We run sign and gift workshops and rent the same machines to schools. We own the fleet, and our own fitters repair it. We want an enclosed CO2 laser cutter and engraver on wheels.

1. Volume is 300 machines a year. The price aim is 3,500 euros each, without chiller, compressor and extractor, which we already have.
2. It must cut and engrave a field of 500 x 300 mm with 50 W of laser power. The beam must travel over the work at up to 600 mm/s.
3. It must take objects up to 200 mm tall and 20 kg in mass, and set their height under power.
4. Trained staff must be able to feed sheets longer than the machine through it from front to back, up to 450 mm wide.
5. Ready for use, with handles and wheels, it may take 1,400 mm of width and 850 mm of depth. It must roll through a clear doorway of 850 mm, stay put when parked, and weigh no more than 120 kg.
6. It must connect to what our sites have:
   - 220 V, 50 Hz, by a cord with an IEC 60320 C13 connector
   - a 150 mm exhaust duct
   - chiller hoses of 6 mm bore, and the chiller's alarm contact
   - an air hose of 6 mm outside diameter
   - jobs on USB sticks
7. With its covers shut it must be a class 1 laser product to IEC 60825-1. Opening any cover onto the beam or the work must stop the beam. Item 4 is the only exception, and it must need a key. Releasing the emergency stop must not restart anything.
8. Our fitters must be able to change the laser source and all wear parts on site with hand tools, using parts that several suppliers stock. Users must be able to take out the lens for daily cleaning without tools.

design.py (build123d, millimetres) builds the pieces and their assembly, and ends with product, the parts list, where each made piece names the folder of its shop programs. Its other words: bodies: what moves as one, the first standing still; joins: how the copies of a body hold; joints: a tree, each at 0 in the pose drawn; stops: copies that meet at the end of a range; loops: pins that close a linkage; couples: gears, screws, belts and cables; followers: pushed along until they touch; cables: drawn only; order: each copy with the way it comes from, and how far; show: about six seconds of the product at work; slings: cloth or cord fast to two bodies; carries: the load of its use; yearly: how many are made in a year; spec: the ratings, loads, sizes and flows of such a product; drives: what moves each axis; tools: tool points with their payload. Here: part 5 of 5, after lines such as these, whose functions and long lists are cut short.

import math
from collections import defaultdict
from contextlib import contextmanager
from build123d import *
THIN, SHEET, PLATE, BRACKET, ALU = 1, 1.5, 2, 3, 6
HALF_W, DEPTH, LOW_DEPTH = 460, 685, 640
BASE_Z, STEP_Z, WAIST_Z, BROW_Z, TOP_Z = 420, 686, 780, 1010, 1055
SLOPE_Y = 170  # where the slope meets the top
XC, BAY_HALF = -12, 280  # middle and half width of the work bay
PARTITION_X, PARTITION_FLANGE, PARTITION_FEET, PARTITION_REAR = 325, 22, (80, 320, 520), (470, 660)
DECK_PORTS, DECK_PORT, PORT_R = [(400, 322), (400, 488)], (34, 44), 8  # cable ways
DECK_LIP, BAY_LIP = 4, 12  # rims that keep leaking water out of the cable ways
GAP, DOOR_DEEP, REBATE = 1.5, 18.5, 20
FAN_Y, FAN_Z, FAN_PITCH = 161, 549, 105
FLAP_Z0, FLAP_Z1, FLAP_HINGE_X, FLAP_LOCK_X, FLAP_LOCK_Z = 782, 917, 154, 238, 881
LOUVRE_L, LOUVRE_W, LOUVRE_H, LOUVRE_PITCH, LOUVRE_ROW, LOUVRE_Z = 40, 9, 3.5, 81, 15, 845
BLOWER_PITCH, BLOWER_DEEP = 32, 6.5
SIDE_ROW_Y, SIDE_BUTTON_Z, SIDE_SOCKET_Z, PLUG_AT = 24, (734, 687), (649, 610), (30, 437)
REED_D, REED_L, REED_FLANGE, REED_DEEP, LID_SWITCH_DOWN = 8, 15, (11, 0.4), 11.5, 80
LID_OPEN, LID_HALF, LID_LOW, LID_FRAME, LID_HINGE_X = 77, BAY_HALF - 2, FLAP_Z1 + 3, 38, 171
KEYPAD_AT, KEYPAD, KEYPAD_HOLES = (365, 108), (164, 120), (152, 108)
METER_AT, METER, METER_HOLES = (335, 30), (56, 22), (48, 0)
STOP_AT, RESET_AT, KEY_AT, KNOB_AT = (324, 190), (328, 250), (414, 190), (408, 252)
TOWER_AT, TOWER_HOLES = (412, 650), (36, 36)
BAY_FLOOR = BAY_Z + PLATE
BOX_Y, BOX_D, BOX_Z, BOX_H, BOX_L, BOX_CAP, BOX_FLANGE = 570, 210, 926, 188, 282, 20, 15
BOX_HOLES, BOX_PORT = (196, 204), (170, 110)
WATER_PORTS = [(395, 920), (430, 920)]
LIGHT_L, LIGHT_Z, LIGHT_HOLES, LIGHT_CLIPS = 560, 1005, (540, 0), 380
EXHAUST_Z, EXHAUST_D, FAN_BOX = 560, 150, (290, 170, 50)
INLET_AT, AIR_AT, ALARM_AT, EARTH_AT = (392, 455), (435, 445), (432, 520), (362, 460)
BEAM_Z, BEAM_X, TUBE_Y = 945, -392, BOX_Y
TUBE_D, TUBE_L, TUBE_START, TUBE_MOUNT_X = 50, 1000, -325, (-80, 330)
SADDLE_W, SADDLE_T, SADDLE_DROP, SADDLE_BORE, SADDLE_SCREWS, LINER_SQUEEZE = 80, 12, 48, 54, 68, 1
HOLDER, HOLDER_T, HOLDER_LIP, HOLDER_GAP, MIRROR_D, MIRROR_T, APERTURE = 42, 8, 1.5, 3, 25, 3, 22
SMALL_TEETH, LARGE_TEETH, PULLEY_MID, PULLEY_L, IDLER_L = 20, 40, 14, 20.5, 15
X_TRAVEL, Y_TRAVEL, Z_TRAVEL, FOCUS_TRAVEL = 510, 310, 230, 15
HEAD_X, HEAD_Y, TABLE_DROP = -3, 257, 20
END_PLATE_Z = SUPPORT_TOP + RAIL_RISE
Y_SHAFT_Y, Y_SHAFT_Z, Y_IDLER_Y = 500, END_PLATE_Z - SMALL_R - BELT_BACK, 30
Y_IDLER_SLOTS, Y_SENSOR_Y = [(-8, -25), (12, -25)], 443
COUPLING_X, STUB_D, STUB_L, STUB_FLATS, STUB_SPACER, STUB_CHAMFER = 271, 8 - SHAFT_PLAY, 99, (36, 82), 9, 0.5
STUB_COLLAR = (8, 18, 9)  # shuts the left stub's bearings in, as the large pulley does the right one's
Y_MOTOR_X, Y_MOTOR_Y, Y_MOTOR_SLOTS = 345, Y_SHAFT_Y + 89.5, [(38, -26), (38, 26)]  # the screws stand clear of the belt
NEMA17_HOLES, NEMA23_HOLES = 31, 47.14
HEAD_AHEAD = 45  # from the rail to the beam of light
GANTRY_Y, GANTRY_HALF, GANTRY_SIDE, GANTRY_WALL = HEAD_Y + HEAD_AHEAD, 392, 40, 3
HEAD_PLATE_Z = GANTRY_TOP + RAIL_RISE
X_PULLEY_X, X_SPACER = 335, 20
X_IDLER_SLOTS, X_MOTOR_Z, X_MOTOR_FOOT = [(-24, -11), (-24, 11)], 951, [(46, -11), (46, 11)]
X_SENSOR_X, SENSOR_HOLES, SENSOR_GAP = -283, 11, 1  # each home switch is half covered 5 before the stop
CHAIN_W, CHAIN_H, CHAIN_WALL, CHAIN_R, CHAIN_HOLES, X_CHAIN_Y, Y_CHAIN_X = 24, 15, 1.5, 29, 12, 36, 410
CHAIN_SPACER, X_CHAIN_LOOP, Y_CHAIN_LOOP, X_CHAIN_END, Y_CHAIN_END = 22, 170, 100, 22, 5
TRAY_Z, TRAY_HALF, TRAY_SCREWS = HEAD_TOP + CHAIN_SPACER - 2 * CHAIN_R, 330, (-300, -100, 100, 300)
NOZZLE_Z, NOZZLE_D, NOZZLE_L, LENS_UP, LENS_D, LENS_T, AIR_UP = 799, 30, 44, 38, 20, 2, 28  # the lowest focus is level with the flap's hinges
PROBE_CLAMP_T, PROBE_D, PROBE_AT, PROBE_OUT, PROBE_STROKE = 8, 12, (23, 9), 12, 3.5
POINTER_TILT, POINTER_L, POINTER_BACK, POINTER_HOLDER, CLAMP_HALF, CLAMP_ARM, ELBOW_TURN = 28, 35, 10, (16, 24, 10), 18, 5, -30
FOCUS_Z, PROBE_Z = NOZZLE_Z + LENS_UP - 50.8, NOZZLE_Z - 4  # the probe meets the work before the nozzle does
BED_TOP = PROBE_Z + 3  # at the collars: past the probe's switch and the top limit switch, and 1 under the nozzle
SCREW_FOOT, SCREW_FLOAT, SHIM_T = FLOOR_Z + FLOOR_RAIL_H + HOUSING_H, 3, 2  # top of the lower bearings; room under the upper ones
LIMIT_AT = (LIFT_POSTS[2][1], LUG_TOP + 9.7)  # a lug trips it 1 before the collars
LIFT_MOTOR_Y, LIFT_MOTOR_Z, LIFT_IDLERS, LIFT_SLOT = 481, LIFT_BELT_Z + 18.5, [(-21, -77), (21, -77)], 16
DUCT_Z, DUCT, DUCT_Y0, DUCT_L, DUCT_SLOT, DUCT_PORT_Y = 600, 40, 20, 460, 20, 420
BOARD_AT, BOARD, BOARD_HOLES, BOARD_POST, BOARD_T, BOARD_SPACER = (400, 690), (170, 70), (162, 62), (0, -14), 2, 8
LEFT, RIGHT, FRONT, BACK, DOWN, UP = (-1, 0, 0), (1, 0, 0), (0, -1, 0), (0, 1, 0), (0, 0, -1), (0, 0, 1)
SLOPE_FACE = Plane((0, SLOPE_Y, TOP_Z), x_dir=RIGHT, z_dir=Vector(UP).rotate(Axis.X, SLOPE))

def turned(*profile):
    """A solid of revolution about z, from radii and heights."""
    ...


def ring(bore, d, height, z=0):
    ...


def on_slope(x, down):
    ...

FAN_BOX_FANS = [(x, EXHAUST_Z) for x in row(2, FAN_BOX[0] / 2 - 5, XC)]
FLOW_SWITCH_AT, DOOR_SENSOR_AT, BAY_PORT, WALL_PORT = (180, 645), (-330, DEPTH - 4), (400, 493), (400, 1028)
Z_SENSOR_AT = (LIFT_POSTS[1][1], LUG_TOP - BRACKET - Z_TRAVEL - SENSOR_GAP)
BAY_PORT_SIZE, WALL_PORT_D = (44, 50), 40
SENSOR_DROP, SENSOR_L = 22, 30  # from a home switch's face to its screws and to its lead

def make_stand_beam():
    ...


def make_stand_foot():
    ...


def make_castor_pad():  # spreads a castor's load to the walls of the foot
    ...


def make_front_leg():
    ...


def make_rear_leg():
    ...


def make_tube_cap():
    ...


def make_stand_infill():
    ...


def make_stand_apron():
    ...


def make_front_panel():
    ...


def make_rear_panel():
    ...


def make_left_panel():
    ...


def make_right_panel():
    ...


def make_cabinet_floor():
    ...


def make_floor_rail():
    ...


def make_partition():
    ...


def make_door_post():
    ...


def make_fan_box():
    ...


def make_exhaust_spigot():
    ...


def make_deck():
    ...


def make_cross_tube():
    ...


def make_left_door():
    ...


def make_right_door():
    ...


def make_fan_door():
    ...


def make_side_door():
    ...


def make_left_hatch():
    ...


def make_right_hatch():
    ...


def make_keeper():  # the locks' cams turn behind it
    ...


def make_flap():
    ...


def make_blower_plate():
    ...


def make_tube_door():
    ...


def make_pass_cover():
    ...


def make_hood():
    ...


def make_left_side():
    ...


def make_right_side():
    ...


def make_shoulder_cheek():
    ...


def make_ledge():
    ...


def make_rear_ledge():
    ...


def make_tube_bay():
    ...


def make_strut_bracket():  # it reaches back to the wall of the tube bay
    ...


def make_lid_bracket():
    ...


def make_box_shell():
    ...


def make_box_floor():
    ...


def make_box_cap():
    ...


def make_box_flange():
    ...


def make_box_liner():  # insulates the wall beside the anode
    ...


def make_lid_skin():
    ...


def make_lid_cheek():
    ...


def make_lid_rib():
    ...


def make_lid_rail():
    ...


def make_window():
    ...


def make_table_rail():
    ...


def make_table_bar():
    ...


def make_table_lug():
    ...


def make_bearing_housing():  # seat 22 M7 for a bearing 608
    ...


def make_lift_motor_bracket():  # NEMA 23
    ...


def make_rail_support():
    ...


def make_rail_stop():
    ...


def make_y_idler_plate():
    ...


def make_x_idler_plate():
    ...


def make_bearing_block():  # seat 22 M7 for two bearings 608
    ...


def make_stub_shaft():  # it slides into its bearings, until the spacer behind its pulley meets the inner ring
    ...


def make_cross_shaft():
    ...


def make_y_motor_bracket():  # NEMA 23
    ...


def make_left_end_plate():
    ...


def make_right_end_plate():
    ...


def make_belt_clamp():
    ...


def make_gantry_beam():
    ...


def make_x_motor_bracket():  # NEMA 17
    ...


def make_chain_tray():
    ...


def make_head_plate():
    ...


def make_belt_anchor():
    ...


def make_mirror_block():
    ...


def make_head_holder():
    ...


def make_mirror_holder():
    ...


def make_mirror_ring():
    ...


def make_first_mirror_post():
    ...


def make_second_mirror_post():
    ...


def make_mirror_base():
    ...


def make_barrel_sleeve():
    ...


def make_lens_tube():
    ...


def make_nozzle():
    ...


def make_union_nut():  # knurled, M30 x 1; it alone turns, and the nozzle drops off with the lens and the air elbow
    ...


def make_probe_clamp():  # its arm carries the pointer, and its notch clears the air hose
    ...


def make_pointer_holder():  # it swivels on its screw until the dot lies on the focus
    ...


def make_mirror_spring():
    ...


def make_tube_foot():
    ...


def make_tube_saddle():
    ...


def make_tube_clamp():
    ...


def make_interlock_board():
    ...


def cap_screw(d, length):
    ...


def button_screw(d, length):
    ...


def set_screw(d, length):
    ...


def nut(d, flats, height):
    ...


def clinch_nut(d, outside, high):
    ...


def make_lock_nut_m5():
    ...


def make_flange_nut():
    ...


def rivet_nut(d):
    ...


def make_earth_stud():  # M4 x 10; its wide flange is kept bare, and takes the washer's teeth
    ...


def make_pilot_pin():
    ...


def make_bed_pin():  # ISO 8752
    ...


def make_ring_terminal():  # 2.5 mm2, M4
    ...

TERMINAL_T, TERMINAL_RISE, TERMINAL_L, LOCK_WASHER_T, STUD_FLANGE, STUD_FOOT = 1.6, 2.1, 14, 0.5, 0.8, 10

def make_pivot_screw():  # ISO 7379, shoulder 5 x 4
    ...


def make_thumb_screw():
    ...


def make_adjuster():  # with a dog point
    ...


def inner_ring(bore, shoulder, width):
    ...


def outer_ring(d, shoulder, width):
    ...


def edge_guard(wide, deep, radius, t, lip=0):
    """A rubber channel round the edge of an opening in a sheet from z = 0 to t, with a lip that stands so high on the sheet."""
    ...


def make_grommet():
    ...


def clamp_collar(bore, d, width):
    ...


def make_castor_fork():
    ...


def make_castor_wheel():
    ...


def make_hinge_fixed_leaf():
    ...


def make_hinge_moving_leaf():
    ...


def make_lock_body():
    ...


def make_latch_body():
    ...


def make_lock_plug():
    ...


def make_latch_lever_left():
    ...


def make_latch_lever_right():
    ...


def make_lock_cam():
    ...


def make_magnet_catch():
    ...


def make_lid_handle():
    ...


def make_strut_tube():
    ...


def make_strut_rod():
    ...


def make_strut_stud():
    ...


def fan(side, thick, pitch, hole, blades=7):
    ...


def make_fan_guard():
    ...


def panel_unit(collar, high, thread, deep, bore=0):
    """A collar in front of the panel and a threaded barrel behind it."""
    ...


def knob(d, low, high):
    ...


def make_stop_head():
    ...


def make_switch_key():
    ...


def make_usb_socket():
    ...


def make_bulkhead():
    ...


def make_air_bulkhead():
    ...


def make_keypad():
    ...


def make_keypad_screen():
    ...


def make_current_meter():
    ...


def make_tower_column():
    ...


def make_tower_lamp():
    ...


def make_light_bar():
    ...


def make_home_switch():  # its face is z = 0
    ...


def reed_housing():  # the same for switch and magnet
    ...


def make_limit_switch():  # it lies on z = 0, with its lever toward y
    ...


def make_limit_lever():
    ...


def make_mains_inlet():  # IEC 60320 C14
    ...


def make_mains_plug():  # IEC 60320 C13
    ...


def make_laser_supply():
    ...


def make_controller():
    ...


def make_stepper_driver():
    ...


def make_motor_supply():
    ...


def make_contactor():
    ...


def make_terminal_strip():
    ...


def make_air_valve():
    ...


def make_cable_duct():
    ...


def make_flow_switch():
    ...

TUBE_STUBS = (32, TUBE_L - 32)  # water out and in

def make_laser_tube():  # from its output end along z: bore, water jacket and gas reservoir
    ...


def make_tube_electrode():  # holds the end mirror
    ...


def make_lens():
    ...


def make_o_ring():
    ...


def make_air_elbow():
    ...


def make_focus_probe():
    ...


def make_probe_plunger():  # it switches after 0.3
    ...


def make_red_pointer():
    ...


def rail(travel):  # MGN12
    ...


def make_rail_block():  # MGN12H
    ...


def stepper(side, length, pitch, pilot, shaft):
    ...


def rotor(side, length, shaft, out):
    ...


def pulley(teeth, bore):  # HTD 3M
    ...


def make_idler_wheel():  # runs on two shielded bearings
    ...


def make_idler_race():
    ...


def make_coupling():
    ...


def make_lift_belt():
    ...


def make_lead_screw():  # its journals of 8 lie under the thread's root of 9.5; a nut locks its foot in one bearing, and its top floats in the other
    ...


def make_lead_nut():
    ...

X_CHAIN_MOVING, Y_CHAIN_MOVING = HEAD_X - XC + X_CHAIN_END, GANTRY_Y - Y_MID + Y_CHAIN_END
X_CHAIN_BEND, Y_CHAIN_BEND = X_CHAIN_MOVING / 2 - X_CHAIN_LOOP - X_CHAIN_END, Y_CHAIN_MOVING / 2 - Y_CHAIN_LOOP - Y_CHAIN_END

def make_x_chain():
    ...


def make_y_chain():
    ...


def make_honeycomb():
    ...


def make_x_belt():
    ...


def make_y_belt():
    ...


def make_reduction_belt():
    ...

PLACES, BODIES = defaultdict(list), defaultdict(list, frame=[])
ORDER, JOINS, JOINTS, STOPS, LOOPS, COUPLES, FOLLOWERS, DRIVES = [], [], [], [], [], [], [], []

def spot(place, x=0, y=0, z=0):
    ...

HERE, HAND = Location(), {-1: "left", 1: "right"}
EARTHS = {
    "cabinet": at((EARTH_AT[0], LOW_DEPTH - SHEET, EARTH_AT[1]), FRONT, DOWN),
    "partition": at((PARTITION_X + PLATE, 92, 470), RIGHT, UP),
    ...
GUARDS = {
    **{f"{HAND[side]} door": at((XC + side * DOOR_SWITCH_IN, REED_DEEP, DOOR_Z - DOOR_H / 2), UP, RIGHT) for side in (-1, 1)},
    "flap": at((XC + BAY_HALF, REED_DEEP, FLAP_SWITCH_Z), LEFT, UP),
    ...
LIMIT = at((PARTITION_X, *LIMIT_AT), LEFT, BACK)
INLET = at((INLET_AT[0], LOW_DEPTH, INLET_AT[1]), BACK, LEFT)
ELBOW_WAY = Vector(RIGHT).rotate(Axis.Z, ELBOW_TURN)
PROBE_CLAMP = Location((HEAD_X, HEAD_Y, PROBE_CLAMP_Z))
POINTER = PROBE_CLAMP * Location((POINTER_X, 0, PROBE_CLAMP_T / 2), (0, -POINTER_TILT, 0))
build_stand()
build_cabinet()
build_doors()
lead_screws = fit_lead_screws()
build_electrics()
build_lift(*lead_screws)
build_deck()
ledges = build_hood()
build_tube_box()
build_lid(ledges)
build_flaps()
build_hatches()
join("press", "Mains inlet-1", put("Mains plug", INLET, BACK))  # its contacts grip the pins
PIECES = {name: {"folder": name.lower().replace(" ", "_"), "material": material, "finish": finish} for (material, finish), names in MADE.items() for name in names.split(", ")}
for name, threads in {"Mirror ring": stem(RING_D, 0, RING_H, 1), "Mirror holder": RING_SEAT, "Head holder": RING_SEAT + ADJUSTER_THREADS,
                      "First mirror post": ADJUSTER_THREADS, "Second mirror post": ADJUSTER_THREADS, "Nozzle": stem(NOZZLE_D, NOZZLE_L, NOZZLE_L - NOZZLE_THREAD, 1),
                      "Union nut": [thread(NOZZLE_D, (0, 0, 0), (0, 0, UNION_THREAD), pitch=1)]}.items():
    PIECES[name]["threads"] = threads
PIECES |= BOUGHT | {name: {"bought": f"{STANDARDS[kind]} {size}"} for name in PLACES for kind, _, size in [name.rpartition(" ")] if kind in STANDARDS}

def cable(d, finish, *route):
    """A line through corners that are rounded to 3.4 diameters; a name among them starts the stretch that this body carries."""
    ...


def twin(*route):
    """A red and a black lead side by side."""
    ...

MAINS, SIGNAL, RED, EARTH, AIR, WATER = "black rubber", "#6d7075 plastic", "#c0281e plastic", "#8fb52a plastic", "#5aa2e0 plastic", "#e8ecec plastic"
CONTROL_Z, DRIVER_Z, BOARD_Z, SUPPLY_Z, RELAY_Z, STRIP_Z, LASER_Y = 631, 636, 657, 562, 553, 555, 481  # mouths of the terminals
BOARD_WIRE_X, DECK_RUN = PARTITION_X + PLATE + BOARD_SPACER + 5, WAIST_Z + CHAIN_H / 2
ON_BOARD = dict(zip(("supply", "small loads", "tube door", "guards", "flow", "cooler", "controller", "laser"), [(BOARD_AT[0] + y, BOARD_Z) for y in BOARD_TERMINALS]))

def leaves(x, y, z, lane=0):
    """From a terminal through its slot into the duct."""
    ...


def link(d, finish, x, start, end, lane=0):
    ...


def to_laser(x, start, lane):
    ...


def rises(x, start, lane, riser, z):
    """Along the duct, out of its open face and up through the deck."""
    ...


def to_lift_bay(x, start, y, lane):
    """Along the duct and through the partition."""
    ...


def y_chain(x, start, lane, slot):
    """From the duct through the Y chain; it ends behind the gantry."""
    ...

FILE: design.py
def x_chain(slot, lane):
    """On along the tray and through the X chain; it ends on the head."""
    y, low = GANTRY_Y + X_CHAIN_Y + lane, TRAY_Z + CHAIN_H / 2
    return [(slot, y, DECK_RUN + 2 * CHAIN_R), (slot, y, low), *chain_bend((XC + X_CHAIN_BEND - CHAIN_R, y, low), RIGHT), "head", (XC + X_CHAIN_MOVING, y, low + 2 * CHAIN_R)]


def chain_bend(corner, way):
    """Four corners of the octagon round a chain's bend."""
    cut = CHAIN_R * (2 - math.sqrt(2))
    return [Vector(corner) + Vector(way) * along + (0, 0, up) for along, up in ((cut, 0), (0, cut), (0, 2 * CHAIN_R - cut), (cut, 2 * CHAIN_R))]


def from_side(deep, z, end):
    """From the back of a fitting in the right panel to the controller."""
    return [(HALF_W - deep, SIDE_ROW_Y, z), (398, SIDE_ROW_Y, z), (380, 60, end), (PARTITION_X + PLATE + 30, 60, end)]


def to_lug(name):
    rise = STUD_FLANGE + LOCK_WASHER_T + TERMINAL_RISE
    return [spot(EARTHS[name], along, 0, rise) for along in (TERMINAL_L + 18, TERMINAL_L)]


def to_guard(name, pole, lead=9):
    """Into the back of a guard switch, by its upper (1) or lower (-1) wire; at the front doors, by its right (1) or left (-1) one."""
    return [spot(GUARDS[name], 1.2 * pole, 0, -REED_L - along) for along in (lead, 0)]


def under_slope(x, down, deep):
    return on_slope(x, down) - SLOPE_FACE.z_dir * deep


def by_head(x, y, z):
    return (HEAD_X + x, HEAD_Y + y, z)


CHAIN_TOP, CONSOLE_Z, WATER_Z, STUB_Z = TRAY_Z + CHAIN_H / 2 + 2 * CHAIN_R, TOP_Z - 33, WATER_PORTS[0][1], BEAM_Z + 34
WATER_OUT, WATER_IN = (TUBE_START + along for along in TUBE_STUBS)
ANODE_X, CATHODE_X, BLOWER_Z = TUBE_START + TUBE_L - 6, TUBE_START + 6, (FLAP_Z0 + FLAP_Z1) / 2
ELBOW = Vector(HEAD_X, HEAD_Y, NOZZLE_Z + AIR_UP + 18) + ELBOW_WAY * (NOZZLE_D / 2 + 12.5)
OVER_LIP, ROOF_Z = BAY_FLOOR + BAY_LIP + 7, TOP_Z - 13

# Rails
#   220 V, 6.3 A: fused inlet, terminal strip, contactor (12 A); key switch, stop button and reset button lie in series with its coil, and its
#     auxiliary contact bridges the reset button. Key, stop or a loss of mains cuts all that follows, and only the reset button brings it back:
#     24 V supply, laser supply (400 W) and two extraction fans (35 W each). 3 x 1.5 mm2.
#   24 V, 14 A: from the 24 V supply to three drivers, controller and interlock board (2 x 1 mm2 each).
#   24 V, 1 A: from the interlock board's fuse F2 to light bar, door fan and flap fans (12 W in all, 2 x 0.25 mm2 each).
#   5 V, 1 A: from the controller to keypad, USB sockets and red pointer.
#   16 kV, 24 mA: from the laser supply to the anode, and back from the cathode through the current meter.
#   Earth: from the inlet to the cabinet's stud and the terminal strip, and from there to partition, deck, hood, tube box, tube door,
#     right hatch and both side doors.
# Drivers, 4.2 A each, step and direction from the controller; no motor has a brake or an encoder
#   X motor, 1.7 A: first driver, 4 x 0.5 mm2 through the Y chain.
#   Y motor, 2.8 A: second driver, 4 x 0.75 mm2 through the deck.
#   Lift motor, 2.8 A: third driver, 4 x 0.75 mm2 through the partition.
# Controller inputs: three home switches, the table's top limit switch, focus probe (through both chains), two table buttons (the table moves
#   only while one is held), and the interlock board's door and water signals; either pauses the job until the keypad starts it again.
# Controller outputs: laser supply, whose current the power dial limits; air valve, signal tower, red pointer (through both chains).
# Interlock board: the tube door's PNP switch (three wires) feeds the nine reed switches of hatches, flap, lid, rear cover and both front doors in series, and
#   they pull in relay K1; flow switch and cooler alarm pull in K2. One pole of each lies in the laser supply's protection loop, and the other
#   tells the controller. The key's third position bridges the switches of flap and rear cover alone, by a contact for each, for long work.
# Hoses are pushed over their barbs and clipped, and free runs are tied to adhesive mounts; neither is drawn
# Sleeves cover the mains inlet's tabs, and an insulated earthing probe comes with the machine; neither is drawn
CABLES = [
    # mains
    cable(7, MAINS, spot(INLET, 0, 5, 52), spot(INLET, 0, 5, 80), (330, 720, 3.5), (310, 600, 3.5), (330, 330, 3.5), (425, 190, 3.5), (442, 125, 3.5),
          (460, 88, 3.5), (560, 50, 3.5)),
    cable(6, MAINS, spot(INLET, 0, 5, -24), (392, 170, 460), (350, 110, 460), (350, 110, STRIP_Z - 20)),
    cable(3, EARTH, spot(INLET, 7, -5, -24), (385, 596, 450), (EARTH_AT[0], 590, EARTH_AT[1] - 32), *to_lug("cabinet")),
    cable(6, MAINS, (340, 140, STRIP_Z - 20), (340, 140, 450), (340, 190, 450), (340, 190, RELAY_Z - 76)),
    link(5, MAINS, 334, (210, RELAY_Z), (270, SUPPLY_Z), -2),
    cable(5, MAINS, *to_laser(340, (190, RELAY_Z), -2)),
    *[cable(4, MAINS, *to_lift_bay(lane, (210, RELAY_Z), y, 4), (280, y, DUCT_Z + 4), (280, back, 645), (x, back, 645), (x, back, EXHAUST_Z + 60))
      for (x, _), lane, y, back in zip(FAN_BOX_FANS, (352, 358), (414, 426), (562, 576))],
    # earth
    cable(3, EARTH, (*tuple(to_lug("partition")[1])[:2], STRIP_Z - 20), to_lug("partition")[1]),
    cable(3, EARTH, *rises(345, (130, STRIP_Z), 2, (to_lug("deck")[1].X, 345), to_lug("deck")[1].Z), to_lug("deck")[1]),
    cable(3, EARTH, *rises(333, (90, STRIP_Z), 2, (388, 478), OVER_LIP), (368, 478, OVER_LIP), (368, 510, OVER_LIP - 6), *to_lug("hood")),
    cable(3, EARTH, *rises(349, (110, STRIP_Z), 2, (411, 337), 805), (418, 390, 825), "right hatch", to_lug("right hatch")[0] - (0, 0, 13), to_lug("right hatch")[1]),
    cable(3, EARTH, *rises(337, (110, STRIP_Z), 2, (413, 477), 912), (490, 510, 912), (490, 510, to_lug("tube box")[0].Z), to_lug("tube box")[1]),
    cable(3, EARTH, *rises(341, (130, STRIP_Z), 2, (393, 472), 1020), (400, 610, 1020), (345, 625, 1020), "tube door", *to_lug("tube door")),
    cable(3, EARTH, *leaves(355, 110, STRIP_Z, 2), (355, 66, DUCT_Z + 2), (405, 66, DUCT_Z + 2), (420, 78, 640), "fan door", *to_lug("fan door")),
    cable(3, EARTH, *leaves(359, 130, STRIP_Z, 2), (359, 460, DUCT_Z + 2), (430, 460, DUCT_Z + 2), (436, 535, 635), "side door", *to_lug("side door")),
    # stop circuit
    cable(4, RED, *rises(346, (150, STRIP_Z), -6, (KEY_AT[0], 484), CONSOLE_Z), (KEY_AT[0], KEY_AT[1] + 10, CONSOLE_Z)),
    cable(4, RED, (KEY_AT[0] - 9.2, KEY_AT[1] - 4, CONSOLE_Z), (STOP_AT[0] + 9.2, STOP_AT[1] - 4, CONSOLE_Z)),
    cable(4, RED, *rises(352, (190, RELAY_Z), -6, (393, 484), CONSOLE_Z), (393, STOP_AT[1] + 4, CONSOLE_Z), (STOP_AT[0] + 9.2, STOP_AT[1] + 4, CONSOLE_Z)),
    cable(4, RED, (STOP_AT[0] + 2, STOP_AT[1] + 9.8, CONSOLE_Z), (RESET_AT[0] - 2, RESET_AT[1] - 9.8, CONSOLE_Z)),
    cable(4, RED, *rises(358, (210, RELAY_Z), -6, (388, 472), CONSOLE_Z), (388, RESET_AT[1], CONSOLE_Z), (RESET_AT[0] + 10, RESET_AT[1], CONSOLE_Z)),
    # 24 V
    *[link(4, RED, x, (start, SUPPLY_Z), (end, DRIVER_Z), 4) for x, start, end in ((335, 290, 210), (340, 310, 250), (345, 330, 290))],
    link(4, RED, 364, (270, SUPPLY_Z), (150, CONTROL_Z), -6),
    link(4, RED, BOARD_WIRE_X, (390, SUPPLY_Z), ON_BOARD["supply"], 4),
    *twin(*rises(BOARD_WIRE_X - 1, ON_BOARD["small loads"], -10, (398, 472), 1016), (398, 446, 1016), (290, 446, 1016), (275, 446, LIGHT_Z), (XC + LIGHT_L / 2 - 20, 446, LIGHT_Z)),
    *twin(*leaves(BOARD_WIRE_X + 1, *ON_BOARD["small loads"], -10), (358, 60, DUCT_Z - 10), (400, 60, DUCT_Z - 10), (410, 70, 530), "fan door", (446, 78, 560), (446, FAN_Y - 60, 560)),
    *twin(*rises(BOARD_WIRE_X + 3, ON_BOARD["small loads"], -12, (414, 312), 800), (414, 330, 815), (372, 330, 815), (372, 4.8, 790), (305, 4.8, 790), (285, 26, 790),
          (247, 26, 790), (247, 26, 815), "flap", (247, 8, 815), (247, 8, 796), (XC + LOUVRE_PITCH, 13, 796), (XC + LOUVRE_PITCH, 13, BLOWER_Z - 20)),
    *[lead for x in (XC - LOUVRE_PITCH, XC) for lead in twin("flap", (x + 20, 13, BLOWER_Z), (x + LOUVRE_PITCH - 20, 13, BLOWER_Z))],
    # motors
    *[link(3, SIGNAL, x, (start, CONTROL_Z), (end, DRIVER_Z), 8) for x, start, end in ((350, 150, 190), (354, 130, 230), (358, 110, 270))],
    cable(4.5, MAINS, *y_chain(350, (210, DRIVER_Z), 0, 405.5), (405.5, GANTRY_Y + 24, DECK_RUN + 2 * CHAIN_R), (405.5, GANTRY_Y + 24, X_MOTOR_Z + 42),
          (XC + X_PULLEY_X + 8, GANTRY_Y + 24, X_MOTOR_Z + 42)),
    cable(5, MAINS, *rises(346, (250, DRIVER_Z), 0, (388, 484), 797), (388, 536, 797), (283, 536, 797), (283, 536, Y_SHAFT_Z), (283, Y_MOTOR_Y - 34.2, Y_SHAFT_Z)),
    cable(5, MAINS, *to_lift_bay(356, (290, DRIVER_Z), DUCT_PORT_Y, -2), (280, DUCT_PORT_Y, DUCT_Z - 2), (220, LIFT_MOTOR_Y, LIFT_MOTOR_Z + 50),
          (XC + 34.2, LIFT_MOTOR_Y, LIFT_MOTOR_Z + 50)),
    # home and limit switches
    cable(2.5, SIGNAL, *y_chain(334, (90, CONTROL_Z), 12, 401.5), (401.5, GANTRY_Y + 28, DECK_RUN + 2 * CHAIN_R), (401.5, GANTRY_Y + 28, 868), (401.5, GANTRY_Y - 23, 868),
          (XC + X_SENSOR_X, GANTRY_Y - 23, 868), (XC + X_SENSOR_X, GANTRY_Y - 23, HEAD_PLATE_Z - SENSOR_GAP - SENSOR_L)),
    cable(2.5, SIGNAL, *rises(337, (90, CONTROL_Z), 12, (403, 484), 786), (403, 520, 786), (403, 548, 781.3), (-389, 548, 781.3), (-389, Y_SENSOR_Y, 781.3),
          (-389, Y_SENSOR_Y, END_PLATE_Z - SENSOR_GAP - SENSOR_L)),
    cable(2.5, SIGNAL, *to_lift_bay(343, (90, CONTROL_Z), DUCT_PORT_Y, 9)[:3], (316, DUCT_PORT_Y, DUCT_Z + 9), (319, 385, Z_SENSOR_AT[1] - 26),
          (319, Z_SENSOR_AT[0] + 9, Z_SENSOR_AT[1] - 26)),
    *twin(*to_lift_bay(349, (90, CONTROL_Z), DUCT_PORT_Y - 5, -8), (305, DUCT_PORT_Y - 5, LIMIT_AT[1] - 1.5), spot(LIMIT, 45, 1.5, 5), spot(LIMIT, 22, 1.5, 5)),
    # pointer and probe; on the head, leads and hose keep within 20 in front of the beam, clear of the flap's locks
    *twin(*y_chain(346, (70, CONTROL_Z), 12, 395.5), *x_chain(395.5, 2), by_head(34, HEAD_AHEAD + X_CHAIN_Y + 2, CHAIN_TOP), by_head(34, -6, CHAIN_TOP),
          by_head(34, -6, 915), by_head(22, -18.5, 900), by_head(-38, -18.5, 900), "focus", spot(POINTER, z=POINTER_BACK + 10), spot(POINTER, z=POINTER_BACK)),
    *twin(*y_chain(349, (70, CONTROL_Z), 12, 398.5), *x_chain(398.5, 7), by_head(38, HEAD_AHEAD + X_CHAIN_Y + 7, CHAIN_TOP), by_head(38, PROBE_AT[1], CHAIN_TOP),
          by_head(38, PROBE_AT[1], 905), "focus", spot(PROBE_CLAMP, *PROBE_AT, 30), spot(PROBE_CLAMP, *PROBE_AT, PROBE_CLAMP_T)),
    # controls
    cable(4, SIGNAL, *rises(361, (50, CONTROL_Z), 6, (398, 484), CONSOLE_Z + 7), (398, 200, CONSOLE_Z + 7), under_slope(398, 30, 12), under_slope(398, KEYPAD_AT[1] - 45, 12)),
    cable(4, SIGNAL, *rises(364, None, 12, (KNOB_AT[0], 478), TOP_Z - 18), (KNOB_AT[0], KNOB_AT[1] + 4, TOP_Z - 18)),
    cable(4, SIGNAL, *rises(365, (110, CONTROL_Z), 6, (408, 484), 1005), (*TOWER_AT, 1020), (*TOWER_AT, TOP_Z)),
    cable(3, SIGNAL, *to_laser(333, (130, CONTROL_Z), 8)),
    *twin(*leaves(364, 50, CONTROL_Z, 4), (404, 42, DUCT_Z + 4), (404, 42, 510), (389, 42, 510)),
    *[lead for z, end in zip(SIDE_BUTTON_Z, (740, 715)) for lead in twin(*from_side(36, z, end))],
    *[cable(4, SIGNAL, *from_side(28, z, end)) for z, end in zip(SIDE_SOCKET_Z, (690, 665))],
    # guards: one wire runs from switch to switch through the hood and back; a second one runs through the switches of both front doors
    cable(1.6, SIGNAL, *rises(BOARD_WIRE_X + 1, ON_BOARD["guards"], 15, (398, 478), ROOF_Z), (398, 446, ROOF_Z), (434, 430, ROOF_Z), (434, SLOPE_Y, ROOF_Z),
          (434, 70, 1005), *to_guard("right hatch", 1, 20)),
    cable(1.6, SIGNAL, *to_guard("right hatch", -1, 25)[::-1], *to_guard("flap", -1, 100)),
    cable(1.6, SIGNAL, *to_guard("flap", 1)[::-1], (292, REED_DEEP, 990), *to_guard("lid right", -1)),
    cable(1.6, SIGNAL, *to_guard("lid right", 1)[::-1], (292, SLOPE_Y, ROOF_Z), (292, 446, ROOF_Z), (-434, 446, ROOF_Z), (-434, SLOPE_Y, ROOF_Z), (-434, 70, 1005),
          *to_guard("left hatch", 1, 20)),
    cable(1.6, SIGNAL, *to_guard("left hatch", -1, 30)[::-1], (-440, 50, 1000), *to_guard("lid left", -1, 30)),
    cable(1.6, SIGNAL, *rises(BOARD_WIRE_X, ON_BOARD["guards"], 12, (403, 472), ROOF_Z), (403, 450, ROOF_Z), (-316, 450, ROOF_Z), (-316, SLOPE_Y, ROOF_Z), *to_guard("lid left", 1)),
    *twin((KEY_AT[0], KEY_AT[1] - 10, CONSOLE_Z), (KEY_AT[0], 150, CONSOLE_Z), (KEY_AT[0], 110, 980), *to_guard("flap", 0, 40)),
    *[cable(1.6, SIGNAL, *to_lift_bay(BOARD_WIRE_X + 2 + pole, ON_BOARD["guards"], DUCT_PORT_Y + 5 + pole, -8), (305, DUCT_PORT_Y + 5 + pole, 470),
            (322, 390, 447 + pole), (322, REED_DEEP, 447 + pole), (250, REED_DEEP, 447 + pole), (220, REED_DEEP, 437 + pole), *to_guard(f"{HAND[pole]} door", pole, 13 - pole))
      for pole in (-1, 1)],
    cable(1.6, SIGNAL, *to_guard("right door", -1)[::-1], *to_guard("left door", 1)),
    cable(2.5, SIGNAL, *rises(BOARD_WIRE_X, ON_BOARD["tube door"], 15, (408, 472), OVER_LIP), (408, 530, OVER_LIP), (408, 570, 892), (408, 616, 892),
          (DOOR_SENSOR_AT[0], 616, 892), (DOOR_SENSOR_AT[0], DOOR_SENSOR_AT[1] - 30, 892)),
    # rear cover: a pair runs from the board to its right switch and on to its left one; another pair lets the key bridge both at the board
    *twin(*rises(BOARD_WIRE_X - 1, ON_BOARD["guards"], 9, (400.5, 481), OVER_LIP + 5), (413, 530, OVER_LIP + 5), (413, 655, 900), *to_guard("rear cover right", 0, 12)),
    *twin(*to_guard("rear cover right", 0, 12)[::-1], *to_guard("rear cover left", 0, 12)),
    *twin(*rises(BOARD_WIRE_X + 3, ON_BOARD["guards"], 5, (413, 472), CONSOLE_Z + 6), (KEY_AT[0] - 6, KEY_AT[1] + 8, CONSOLE_Z + 6)),
    # water, and the board's outputs
    cable(2.5, SIGNAL, *rises(BOARD_WIRE_X, ON_BOARD["flow"], 12, (403, 478), OVER_LIP), (403, 618, 902), (195, 618, 902), (195, FLOW_SWITCH_AT[1] - 12, 902)),
    cable(2.5, SIGNAL, *leaves(BOARD_WIRE_X, *ON_BOARD["cooler"], -12), (ALARM_AT[0], 450, DUCT_Z - 12), (ALARM_AT[0], 500, ALARM_AT[1]), (ALARM_AT[0], LOW_DEPTH - 16, ALARM_AT[1])),
    cable(2.5, SIGNAL, *to_laser(BOARD_WIRE_X, ON_BOARD["laser"], 8)),
    link(3, SIGNAL, BOARD_WIRE_X, ON_BOARD["controller"], (50, CONTROL_Z), -14),
    # tube
    cable(6, RED, (387, 531, 717.5), (387, 531, 735), (392, 500, 770), (392, 500, BEAM_Z), (ANODE_X, 500, BEAM_Z), (ANODE_X, TUBE_Y - 15, BEAM_Z)),
    cable(3, MAINS, (CATHODE_X, TUBE_Y - 15, BEAM_Z), (CATHODE_X, 492, BEAM_Z), (388, 492, BEAM_Z), (388, 492, 1034), (388, 200, 1034),
          under_slope(388, 27, 11), under_slope(METER_AT[0] + 18, 27, 11)),
    cable(3, MAINS, *rises(358, None, -12, (393, 478), 1034), (393, 200, 1034), under_slope(393, 33, 11), under_slope(METER_AT[0] + 18, 33, 11)),
    # cooling water, in silicone hose 6 x 9: in at the anode, out through the flow switch
    cable(9, WATER, (WATER_PORTS[1][0], DEPTH - 28, WATER_Z), (WATER_PORTS[1][0], 625, WATER_Z), (510, 625, WATER_Z), (575, TUBE_Y, STUB_Z + 31),
          (WATER_IN, TUBE_Y, STUB_Z + 31), (WATER_IN, TUBE_Y, STUB_Z)),
    cable(9, WATER, (WATER_OUT, TUBE_Y, STUB_Z), (WATER_OUT, TUBE_Y, STUB_Z + 31), (-230, TUBE_Y, STUB_Z + 31), (-110, FLOW_SWITCH_AT[1], WATER_Z),
          (FLOW_SWITCH_AT[0] - 43, FLOW_SWITCH_AT[1], WATER_Z)),
    cable(9, WATER, (FLOW_SWITCH_AT[0] + 43, FLOW_SWITCH_AT[1], WATER_Z), (260, FLOW_SWITCH_AT[1], WATER_Z), (320, 625, WATER_Z),
          (WATER_PORTS[0][0], 625, WATER_Z), (WATER_PORTS[0][0], DEPTH - 28, WATER_Z)),
    # air
    cable(6, AIR, (AIR_AT[0], LOW_DEPTH - 6, AIR_AT[1]), (AIR_AT[0], 42, AIR_AT[1]), (345, 42, AIR_AT[1]), (345, 42, 478)),
    cable(6, AIR, (345, 42, 542), (345, 42, 566), (391, 42, 566), (391, DECK_PORTS[0][1] + 6, 566), (391, DECK_PORTS[0][1] + 6, DECK_RUN),
          *y_chain(0, None, 0, 391), *x_chain(391, -6.5),
          by_head(47, HEAD_AHEAD + X_CHAIN_Y - 6.5, CHAIN_TOP), by_head(47, 15, CHAIN_TOP + 4), by_head(47, -15, 925),
          "focus", ELBOW + (0, 0, 32), ELBOW),
]


def copies(name, piece):
    return [place * piece for place in PLACES[name]]


if __name__ == "__main__":
    assembly = Compound(children=[
        *copies("Stand foot", make_stand_foot()),  # Stand foot
        *copies("Castor pad", make_castor_pad()),  # Castor pad
        *copies("Front leg", make_front_leg()),  # Front leg
        *copies("Rear leg", make_rear_leg()),  # Rear leg
        *copies("Stand beam", make_stand_beam()),  # Stand beam
        *copies("Stand infill", make_stand_infill()),  # Stand infill
        *copies("Tube cap", make_tube_cap()),  # Tube cap
        *copies("Stand apron", make_stand_apron()),  # Stand apron
        *copies("Castor fork", make_castor_fork()),  # Castor fork
        *copies("Castor wheel", make_castor_wheel()),  # Castor wheel
        *copies("Cabinet floor", make_cabinet_floor()),  # Cabinet floor
        *copies("Clinch nut M4", clinch_nut(4, 7.9, 2)),  # Clinch nut M4
        *copies("Weld nut", nut(8, 14, 6.5)),  # Weld nut
        *copies("Floor rail", make_floor_rail()),  # Floor rail
        *copies("Rear panel", make_rear_panel()),  # Rear panel
        *copies("Earth stud", make_earth_stud()),  # Earth stud
        *copies("Serrated washer", ring(4.3, 8, LOCK_WASHER_T)),  # Serrated washer
        *copies("Ring terminal", make_ring_terminal()),  # Ring terminal
        *copies("Nut M4", nut(4, 7, 3.2)),  # Nut M4
        *copies("Fan box", make_fan_box()),  # Fan box
        *copies("Exhaust spigot", make_exhaust_spigot()),  # Exhaust spigot
        *copies("Front panel", make_front_panel()),  # Front panel
        *copies("Door post", make_door_post()),  # Door post
        *copies("Left panel", make_left_panel()),  # Left panel
        *copies("Pilot pin", make_pilot_pin()),  # Pilot pin
        *copies("Clinch nut M5", clinch_nut(5, 8.7, 2)),  # Clinch nut M5
        *copies("Right panel", make_right_panel()),  # Right panel
        *copies("Extraction fan", fan(120, 38, FAN_PITCH, 4.4)),  # Extraction fan
        *copies("Fan guard", make_fan_guard()),  # Fan guard
        *copies("Magnet catch", make_magnet_catch()),  # Magnet catch
        *copies("Left door", make_left_door()),  # Left door
        *copies("Pivot washer", ring(5.3, 10, GAP - 0.1)),  # Pivot washer
        *copies("Pivot screw", make_pivot_screw()),  # Pivot screw
        *copies("Thin pivot washer", ring(5.3, 10, 0.5)),  # Thin pivot washer
        *copies("Right door", make_right_door()),  # Right door
        *copies("Latch body", make_latch_body()),  # Latch body
        *copies("Latch lever right", make_latch_lever_right()),  # Latch lever right
        *copies("Panel nut M19", nut(19, 23, 3)),  # Panel nut M19
        *copies("Lock cam", make_lock_cam()),  # Lock cam
        *copies("Side door", make_side_door()),  # Side door
        *copies("Fan door", make_fan_door()),  # Fan door
        *copies("Latch lever left", make_latch_lever_left()),  # Latch lever left
        *copies("Door fan", fan(120, 25, FAN_PITCH, 4.4)),  # Door fan
        *copies("Bearing housing", make_bearing_housing()),  # Bearing housing
        *copies("Mains inlet", make_mains_inlet()),  # Mains inlet
        *copies("Nut M3", nut(3, 5.5, 2.4)),  # Nut M3
        *copies("Air bulkhead", make_air_bulkhead()),  # Air bulkhead
        *copies("Panel nut M12", nut(12, 16, 3)),  # Panel nut M12
        *copies("Alarm socket", panel_unit(15, 8, 12, 16)),  # Alarm socket
        *copies("Push button", panel_unit(28, 6, 22, 36)),  # Push button
        *copies("Green cap", knob(22, 6, 8)),  # Green cap
        *copies("Panel nut M22", nut(22, 26, 3)),  # Panel nut M22
        *copies("White cap", knob(22, 6, 8)),  # White cap
        *copies("USB socket", make_usb_socket()),  # USB socket
        *copies("Panel nut M16", nut(16, 20, 3)),  # Panel nut M16
        *copies("Blanking plug", panel_unit(20, 2.5, 16, 13)),  # Blanking plug
        *copies("Partition", make_partition()),  # Partition
        *copies("Clinch nut M3", clinch_nut(3, 6.3, 1.5)),  # Clinch nut M3
        *copies("Laser supply", make_laser_supply()),  # Laser supply
        *copies("Controller", make_controller()),  # Controller
        *copies("Stepper driver", make_stepper_driver()),  # Stepper driver
        *copies("Motor supply", make_motor_supply()),  # Motor supply
        *copies("Contactor", make_contactor()),  # Contactor
        *copies("Terminal strip", make_terminal_strip()),  # Terminal strip
        *copies("Air valve", make_air_valve()),  # Air valve
        *copies("Cable duct", make_cable_duct()),  # Cable duct
        *copies("Spacer 3x8", ring(3.2, 6, BOARD_SPACER)),  # Spacer 3x8
        *copies("Interlock board", make_interlock_board()),  # Interlock board
        *copies("Home switch", make_home_switch()),  # Home switch
        *copies("Table rail", make_table_rail()),  # Table rail
        *copies("Table bar", make_table_bar()),  # Table bar
        *copies("Table lug", make_table_lug()),  # Table lug
        *copies("Bed pin", make_bed_pin()),  # Bed pin
        *copies("Lead screw", make_lead_screw()),  # Lead screw
        *copies("Lead nut", make_lead_nut()),  # Lead nut
        *copies("Collar", clamp_collar(12, 22, 8)),  # Collar
        *copies("Thin nut M8", nut(8, 13, 4)),  # Thin nut M8
        *copies("Limit switch", make_limit_switch()),  # Limit switch
        *copies("Limit lever", make_limit_lever()),  # Limit lever
        *copies("Lift motor bracket", make_lift_motor_bracket()),  # Lift motor bracket
        *copies("Large stepper", stepper(56.4, 56, NEMA23_HOLES, 38.1, 8)),  # Large stepper
        *copies("Large stepper rotor", rotor(56.4, 56, 8, 21)),  # Large stepper rotor
        *copies("Small pulley", pulley(SMALL_TEETH, 8)),  # Small pulley
        *copies("Spacer 5x8", ring(5.3, 10, 8)),  # Spacer 5x8
        *copies("Idler race", make_idler_race()),  # Idler race
        *copies("Idler wheel", make_idler_wheel()),  # Idler wheel
        *copies("Lock nut M5", make_lock_nut_m5()),  # Lock nut M5
        *copies("Lift belt", make_lift_belt()),  # Lift belt
        *copies("Honeycomb", make_honeycomb()),  # Honeycomb
        *copies("Deck", make_deck()),  # Deck
        *copies("Cross tube", make_cross_tube()),  # Cross tube
        *copies("Deck port guard", edge_guard(*DECK_PORT, PORT_R, PLATE, DECK_LIP)),  # Deck port guard
        *copies("Rail support", make_rail_support()),  # Rail support
        *copies("Rivet nut M5", rivet_nut(5)),  # Rivet nut M5
        *copies("Rivet nut M4", rivet_nut(4)),  # Rivet nut M4
        *copies("Y rail", rail(Y_TRAVEL)),  # Y rail
        *copies("Y rail block", make_rail_block()),  # Y rail block
        *copies("Rail stop", make_rail_stop()),  # Rail stop
        *copies("Y idler plate", make_y_idler_plate()),  # Y idler plate
        *copies("Bearing block", make_bearing_block()),  # Bearing block
        *copies("Bearing 608 outer ring", outer_ring(22, 12.5, 7)),  # Bearing 608 outer ring
        *copies("Bearing 608 inner ring", inner_ring(8, 12.5, 7)),  # Bearing 608 inner ring
        *copies("Stub shaft", make_stub_shaft()),  # Stub shaft
        *copies("Spacer 8x9", ring(8.1, 12, STUB_SPACER)),  # Spacer 8x9
        *copies("Coupling", make_coupling()),  # Coupling
        *copies("Cross shaft", make_cross_shaft()),  # Cross shaft
        *copies("Shim ring", ring(8.1, 12, SHIM_T)),  # Shim ring
        *copies("Stub collar", clamp_collar(*STUB_COLLAR)),  # Stub collar
        *copies("Large pulley", pulley(LARGE_TEETH, 8)),  # Large pulley
        *copies("Y motor bracket", make_y_motor_bracket()),  # Y motor bracket
        *copies("Reduction belt", make_reduction_belt()),  # Reduction belt
        *copies("Y belt", make_y_belt()),  # Y belt
        *copies("Left end plate", make_left_end_plate()),  # Left end plate
        *copies("Belt clamp", make_belt_clamp()),  # Belt clamp
        *copies("Right end plate", make_right_end_plate()),  # Right end plate
        *copies("Gantry beam", make_gantry_beam()),  # Gantry beam
        *copies("X rail", rail(X_TRAVEL)),  # X rail

        *copies("X rail block", make_rail_block()),  # X rail block
        *copies("Chain tray", make_chain_tray()),  # Chain tray
        *copies("X idler plate", make_x_idler_plate()),  # X idler plate
        *copies("Spacer 5x20", ring(5.3, 10, X_SPACER)),  # Spacer 5x20
        *copies("X motor bracket", make_x_motor_bracket()),  # X motor bracket
        *copies("Small stepper", stepper(42, 48, NEMA17_HOLES, 22, 5)),  # Small stepper
        *copies("Small stepper rotor", rotor(42, 48, 5, 24)),  # Small stepper rotor
        *copies("X pulley", pulley(SMALL_TEETH, 5)),  # X pulley
        *copies("Mirror base", make_mirror_base()),  # Mirror base
        *copies("Second mirror post", make_second_mirror_post()),  # Second mirror post
        *copies("Mirror holder", make_mirror_holder()),  # Mirror holder
        *copies("Mirror", turned((0, 0), (MIRROR_D / 2, 0), (MIRROR_D / 2, MIRROR_T), (0, MIRROR_T))),  # Mirror
        *copies("Mirror ring", make_mirror_ring()),  # Mirror ring
        *copies("Thin nut M4", nut(4, 7, 2)),  # Thin nut M4
        *copies("Adjuster", make_adjuster()),  # Adjuster
        *copies("Mirror spring", make_mirror_spring()),  # Mirror spring
        *copies("Head plate", make_head_plate()),  # Head plate
        *copies("Belt anchor", make_belt_anchor()),  # Belt anchor
        *copies("X belt", make_x_belt()),  # X belt
        *copies("Mirror block", make_mirror_block()),  # Mirror block
        *copies("Head holder", make_head_holder()),  # Head holder
        *copies("Barrel sleeve", make_barrel_sleeve()),  # Barrel sleeve
        *copies("Nozzle", make_nozzle()),  # Nozzle
        *copies("Lens", make_lens()),  # Lens
        *copies("O-ring", make_o_ring()),  # O-ring
        *copies("Lens tube", make_lens_tube()),  # Lens tube
        *copies("Air elbow", make_air_elbow()),  # Air elbow
        *copies("Union nut", make_union_nut()),  # Union nut
        *copies("Probe clamp", make_probe_clamp()),  # Probe clamp
        *copies("Pointer holder", make_pointer_holder()),  # Pointer holder
        *copies("Red pointer", make_red_pointer()),  # Red pointer
        *copies("Focus probe", make_focus_probe()),  # Focus probe
        *copies("Probe plunger", make_probe_plunger()),  # Probe plunger
        *copies("Thumb screw", make_thumb_screw()),  # Thumb screw
        *copies("Spacer 3x22", ring(3.2, 6, CHAIN_SPACER)),  # Spacer 3x22
        *copies("X chain", make_x_chain()),  # X chain
        *copies("Y chain", make_y_chain()),  # Y chain
        *copies("Hood", make_hood()),  # Hood
        *copies("Tube bay", make_tube_bay()),  # Tube bay
        *copies("Left side", make_left_side()),  # Left side
        *copies("Right side", make_right_side()),  # Right side
        *copies("Keeper", make_keeper()),  # Keeper
        *copies("Shoulder cheek", make_shoulder_cheek()),  # Shoulder cheek
        *copies("Ledge", make_ledge()),  # Ledge
        *copies("Rear ledge", make_rear_ledge()),  # Rear ledge
        *copies("Strut bracket", make_strut_bracket()),  # Strut bracket
        *copies("Bay port guard", edge_guard(*BAY_PORT_SIZE, PORT_R, PLATE, BAY_LIP)),  # Bay port guard
        *copies("Box port guard", edge_guard(*BOX_PORT, PORT_R, SHEET)),  # Box port guard
        *copies("Grommet", make_grommet()),  # Grommet
        *copies("Guard switch", reed_housing()),  # Guard switch
        *copies("Guard magnet", reed_housing()),  # Guard magnet
        *copies("Keypad", make_keypad()),  # Keypad
        *copies("Keypad screen", make_keypad_screen()),  # Keypad screen
        *copies("Current meter", make_current_meter()),  # Current meter
        *copies("Stop button", panel_unit(30, 14, 22, 40)),  # Stop button
        *copies("Stop head", make_stop_head()),  # Stop head
        *copies("Lit button", panel_unit(29, 12, 22, 40)),  # Lit button
        *copies("Red cap", knob(24, 12, 17)),  # Red cap
        *copies("Key switch", panel_unit(29, 10, 22, 40)),  # Key switch
        *copies("Switch key", make_switch_key()),  # Switch key
        *copies("Power dial", panel_unit(16, 2, 10, 22)),  # Power dial
        *copies("Dial knob", knob(18, 2, 20)),  # Dial knob
        *copies("Panel nut M10", nut(10, 14, 3)),  # Panel nut M10
        *copies("Tower column", make_tower_column()),  # Tower column
        *copies("Tower lamp", make_tower_lamp()),  # Tower lamp
        *copies("Bulkhead", make_bulkhead()),  # Bulkhead
        *copies("Flow switch", make_flow_switch()),  # Flow switch
        *copies("First mirror post", make_first_mirror_post()),  # First mirror post
        *copies("Tube foot", make_tube_foot()),  # Tube foot
        *copies("Tube saddle", make_tube_saddle()),  # Tube saddle
        *copies("Laser tube", make_laser_tube()),  # Laser tube
        *copies("Tube electrode", make_tube_electrode()),  # Tube electrode
        *copies("Tube liner", ring(TUBE_D - LINER_SQUEEZE, SADDLE_BORE, SADDLE_T)),  # Tube liner
        *copies("Tube clamp", make_tube_clamp()),  # Tube clamp
        *copies("Pass cover", make_pass_cover()),  # Pass cover
        *copies("Box shell", make_box_shell()),  # Box shell
        *copies("Box flange", make_box_flange()),  # Box flange
        *copies("Box cap", make_box_cap()),  # Box cap
        *copies("Box floor", make_box_floor()),  # Box floor
        *copies("Box liner", make_box_liner()),  # Box liner
        *copies("Lid skin", make_lid_skin()),  # Lid skin
        *copies("Lid cheek", make_lid_cheek()),  # Lid cheek
        *copies("Lid rib", make_lid_rib()),  # Lid rib
        *copies("Lid bracket", make_lid_bracket()),  # Lid bracket
        *copies("Lid rail", make_lid_rail()),  # Lid rail
        *copies("Window", make_window()),  # Window
        *copies("Flange nut", make_flange_nut()),  # Flange nut
        *copies("Lid handle", make_lid_handle()),  # Lid handle
        *copies("Hinge fixed leaf", make_hinge_fixed_leaf()),  # Hinge fixed leaf
        *copies("Hinge moving leaf", make_hinge_moving_leaf()),  # Hinge moving leaf
        *copies("Strut tube", make_strut_tube()),  # Strut tube
        *copies("Strut rod", make_strut_rod()),  # Strut rod
        *copies("Strut stud", make_strut_stud()),  # Strut stud
        *copies("Thin nut M6", nut(6, 10, 3)),  # Thin nut M6
        *copies("Light bar", make_light_bar()),  # Light bar
        *copies("Flap", make_flap()),  # Flap
        *copies("Blower plate", make_blower_plate()),  # Blower plate
        *copies("Work fan", fan(40, 10, BLOWER_PITCH, 3.4)),  # Work fan
        *copies("Lock body", make_lock_body()),  # Lock body
        *copies("Lock plug", make_lock_plug()),  # Lock plug
        *copies("Tube door", make_tube_door()),  # Tube door
        *copies("Left hatch", make_left_hatch()),  # Left hatch
        *copies("Right hatch", make_right_hatch()),  # Right hatch
        *copies("Mains plug", make_mains_plug()),  # Mains plug
        *copies("Button screw M3x4", button_screw(3, 4)),  # Button screw M3x4
        *copies("Button screw M3x6", button_screw(3, 6)),  # Button screw M3x6
        *copies("Button screw M3x8", button_screw(3, 8)),  # Button screw M3x8
        *copies("Button screw M3x10", button_screw(3, 10)),  # Button screw M3x10
        *copies("Button screw M3x14", button_screw(3, 14)),  # Button screw M3x14
        *copies("Button screw M3x30", button_screw(3, 30)),  # Button screw M3x30
        *copies("Button screw M4x6", button_screw(4, 6)),  # Button screw M4x6
        *copies("Button screw M4x8", button_screw(4, 8)),  # Button screw M4x8
        *copies("Button screw M4x10", button_screw(4, 10)),  # Button screw M4x10
        *copies("Button screw M4x12", button_screw(4, 12)),  # Button screw M4x12
        *copies("Button screw M4x35", button_screw(4, 35)),  # Button screw M4x35
        *copies("Button screw M5x8", button_screw(5, 8)),  # Button screw M5x8
        *copies("Button screw M5x10", button_screw(5, 10)),  # Button screw M5x10
        *copies("Cap screw M3x6", cap_screw(3, 6)),  # Cap screw M3x6
        *copies("Cap screw M3x8", cap_screw(3, 8)),  # Cap screw M3x8
        *copies("Cap screw M3x10", cap_screw(3, 10)),  # Cap screw M3x10
        *copies("Cap screw M3x12", cap_screw(3, 12)),  # Cap screw M3x12
        *copies("Cap screw M3x16", cap_screw(3, 16)),  # Cap screw M3x16
        *copies("Cap screw M3x22", cap_screw(3, 22)),  # Cap screw M3x22
        *copies("Cap screw M3x35", cap_screw(3, 35)),  # Cap screw M3x35
        *copies("Cap screw M4x8", cap_screw(4, 8)),  # Cap screw M4x8
        *copies("Cap screw M4x12", cap_screw(4, 12)),  # Cap screw M4x12
        *copies("Cap screw M4x30", cap_screw(4, 30)),  # Cap screw M4x30
        *copies("Cap screw M4x45", cap_screw(4, 45)),  # Cap screw M4x45
        *copies("Cap screw M5x8", cap_screw(5, 8)),  # Cap screw M5x8
        *copies("Cap screw M5x12", cap_screw(5, 12)),  # Cap screw M5x12
        *copies("Cap screw M5x20", cap_screw(5, 20)),  # Cap screw M5x20
        *copies("Cap screw M5x35", cap_screw(5, 35)),  # Cap screw M5x35
        *copies("Cap screw M5x40", cap_screw(5, 40)),  # Cap screw M5x40
        *copies("Cap screw M8x12", cap_screw(8, 12)),  # Cap screw M8x12
        *copies("Set screw M3x5", set_screw(3, 5)),  # Set screw M3x5
        *copies("Set screw M4x5", set_screw(4, 5)),  # Set screw M4x5
    ])

product = {
    "name": "CO2 laser cutter, 500 x 300 mm, 50 W",
    "yearly": 300,
    "pieces": PIECES,
    "bodies": BODIES,
    "joins": JOINS,
    "joints": JOINTS,
    "stops": STOPS,
    "loops": LOOPS,
    "couples": COUPLES,
    "followers": FOLLOWERS,
    "drives": DRIVES,
    "slings": [["X chain-1", "gantry", "head"], ["Y chain-1", "frame", "gantry"]],  # energy chains roll, and never come taut
    "tools": [{"on": "Nozzle-1", "at": [HEAD_X, HEAD_Y, NOZZLE_Z], "payload_kg": 0.2}],
    "carries": [{"on": ["Honeycomb-1"], "newtons": 200}],
    "cables": CABLES,
    "order": ORDER,
    "show": [
        {"move": {"table": -120}, "seconds": 0.8},
        {"move": {"table": round(TABLE_DROP + FOCUS_Z - BED_TOP), "gantry": -130, "head": -230}, "seconds": 1},
        {"light": True, "seconds": 0.2},
        {"move": {"head": 220}, "seconds": 0.9},
        {"move": {"gantry": 90}, "seconds": 0.6},
        {"move": {"head": -230}, "seconds": 0.9},
        {"move": {"gantry": -130}, "seconds": 0.6},
        {"move": {"gantry": 0, "head": 0, "lid": LID_OPEN}, "seconds": 1.2},
    ],
    "spec": {"grams": 100000, "size": [HALF_W * 2 + BOX_L, 720, None], "volts": 220, "watts": 700, "flows": [
        {"of": "water", "bar": 0.5, "in": [WATER_IN, TUBE_Y, STUB_Z - 3], "out": [WATER_OUT, TUBE_Y, STUB_Z - 3], "bore": 4},
        {"of": "air", "bar": 1, "in": list(ELBOW - (0, 0, 3)), "out": [HEAD_X, HEAD_Y, NOZZLE_Z + 2], "bore": 2},
    ]},
}
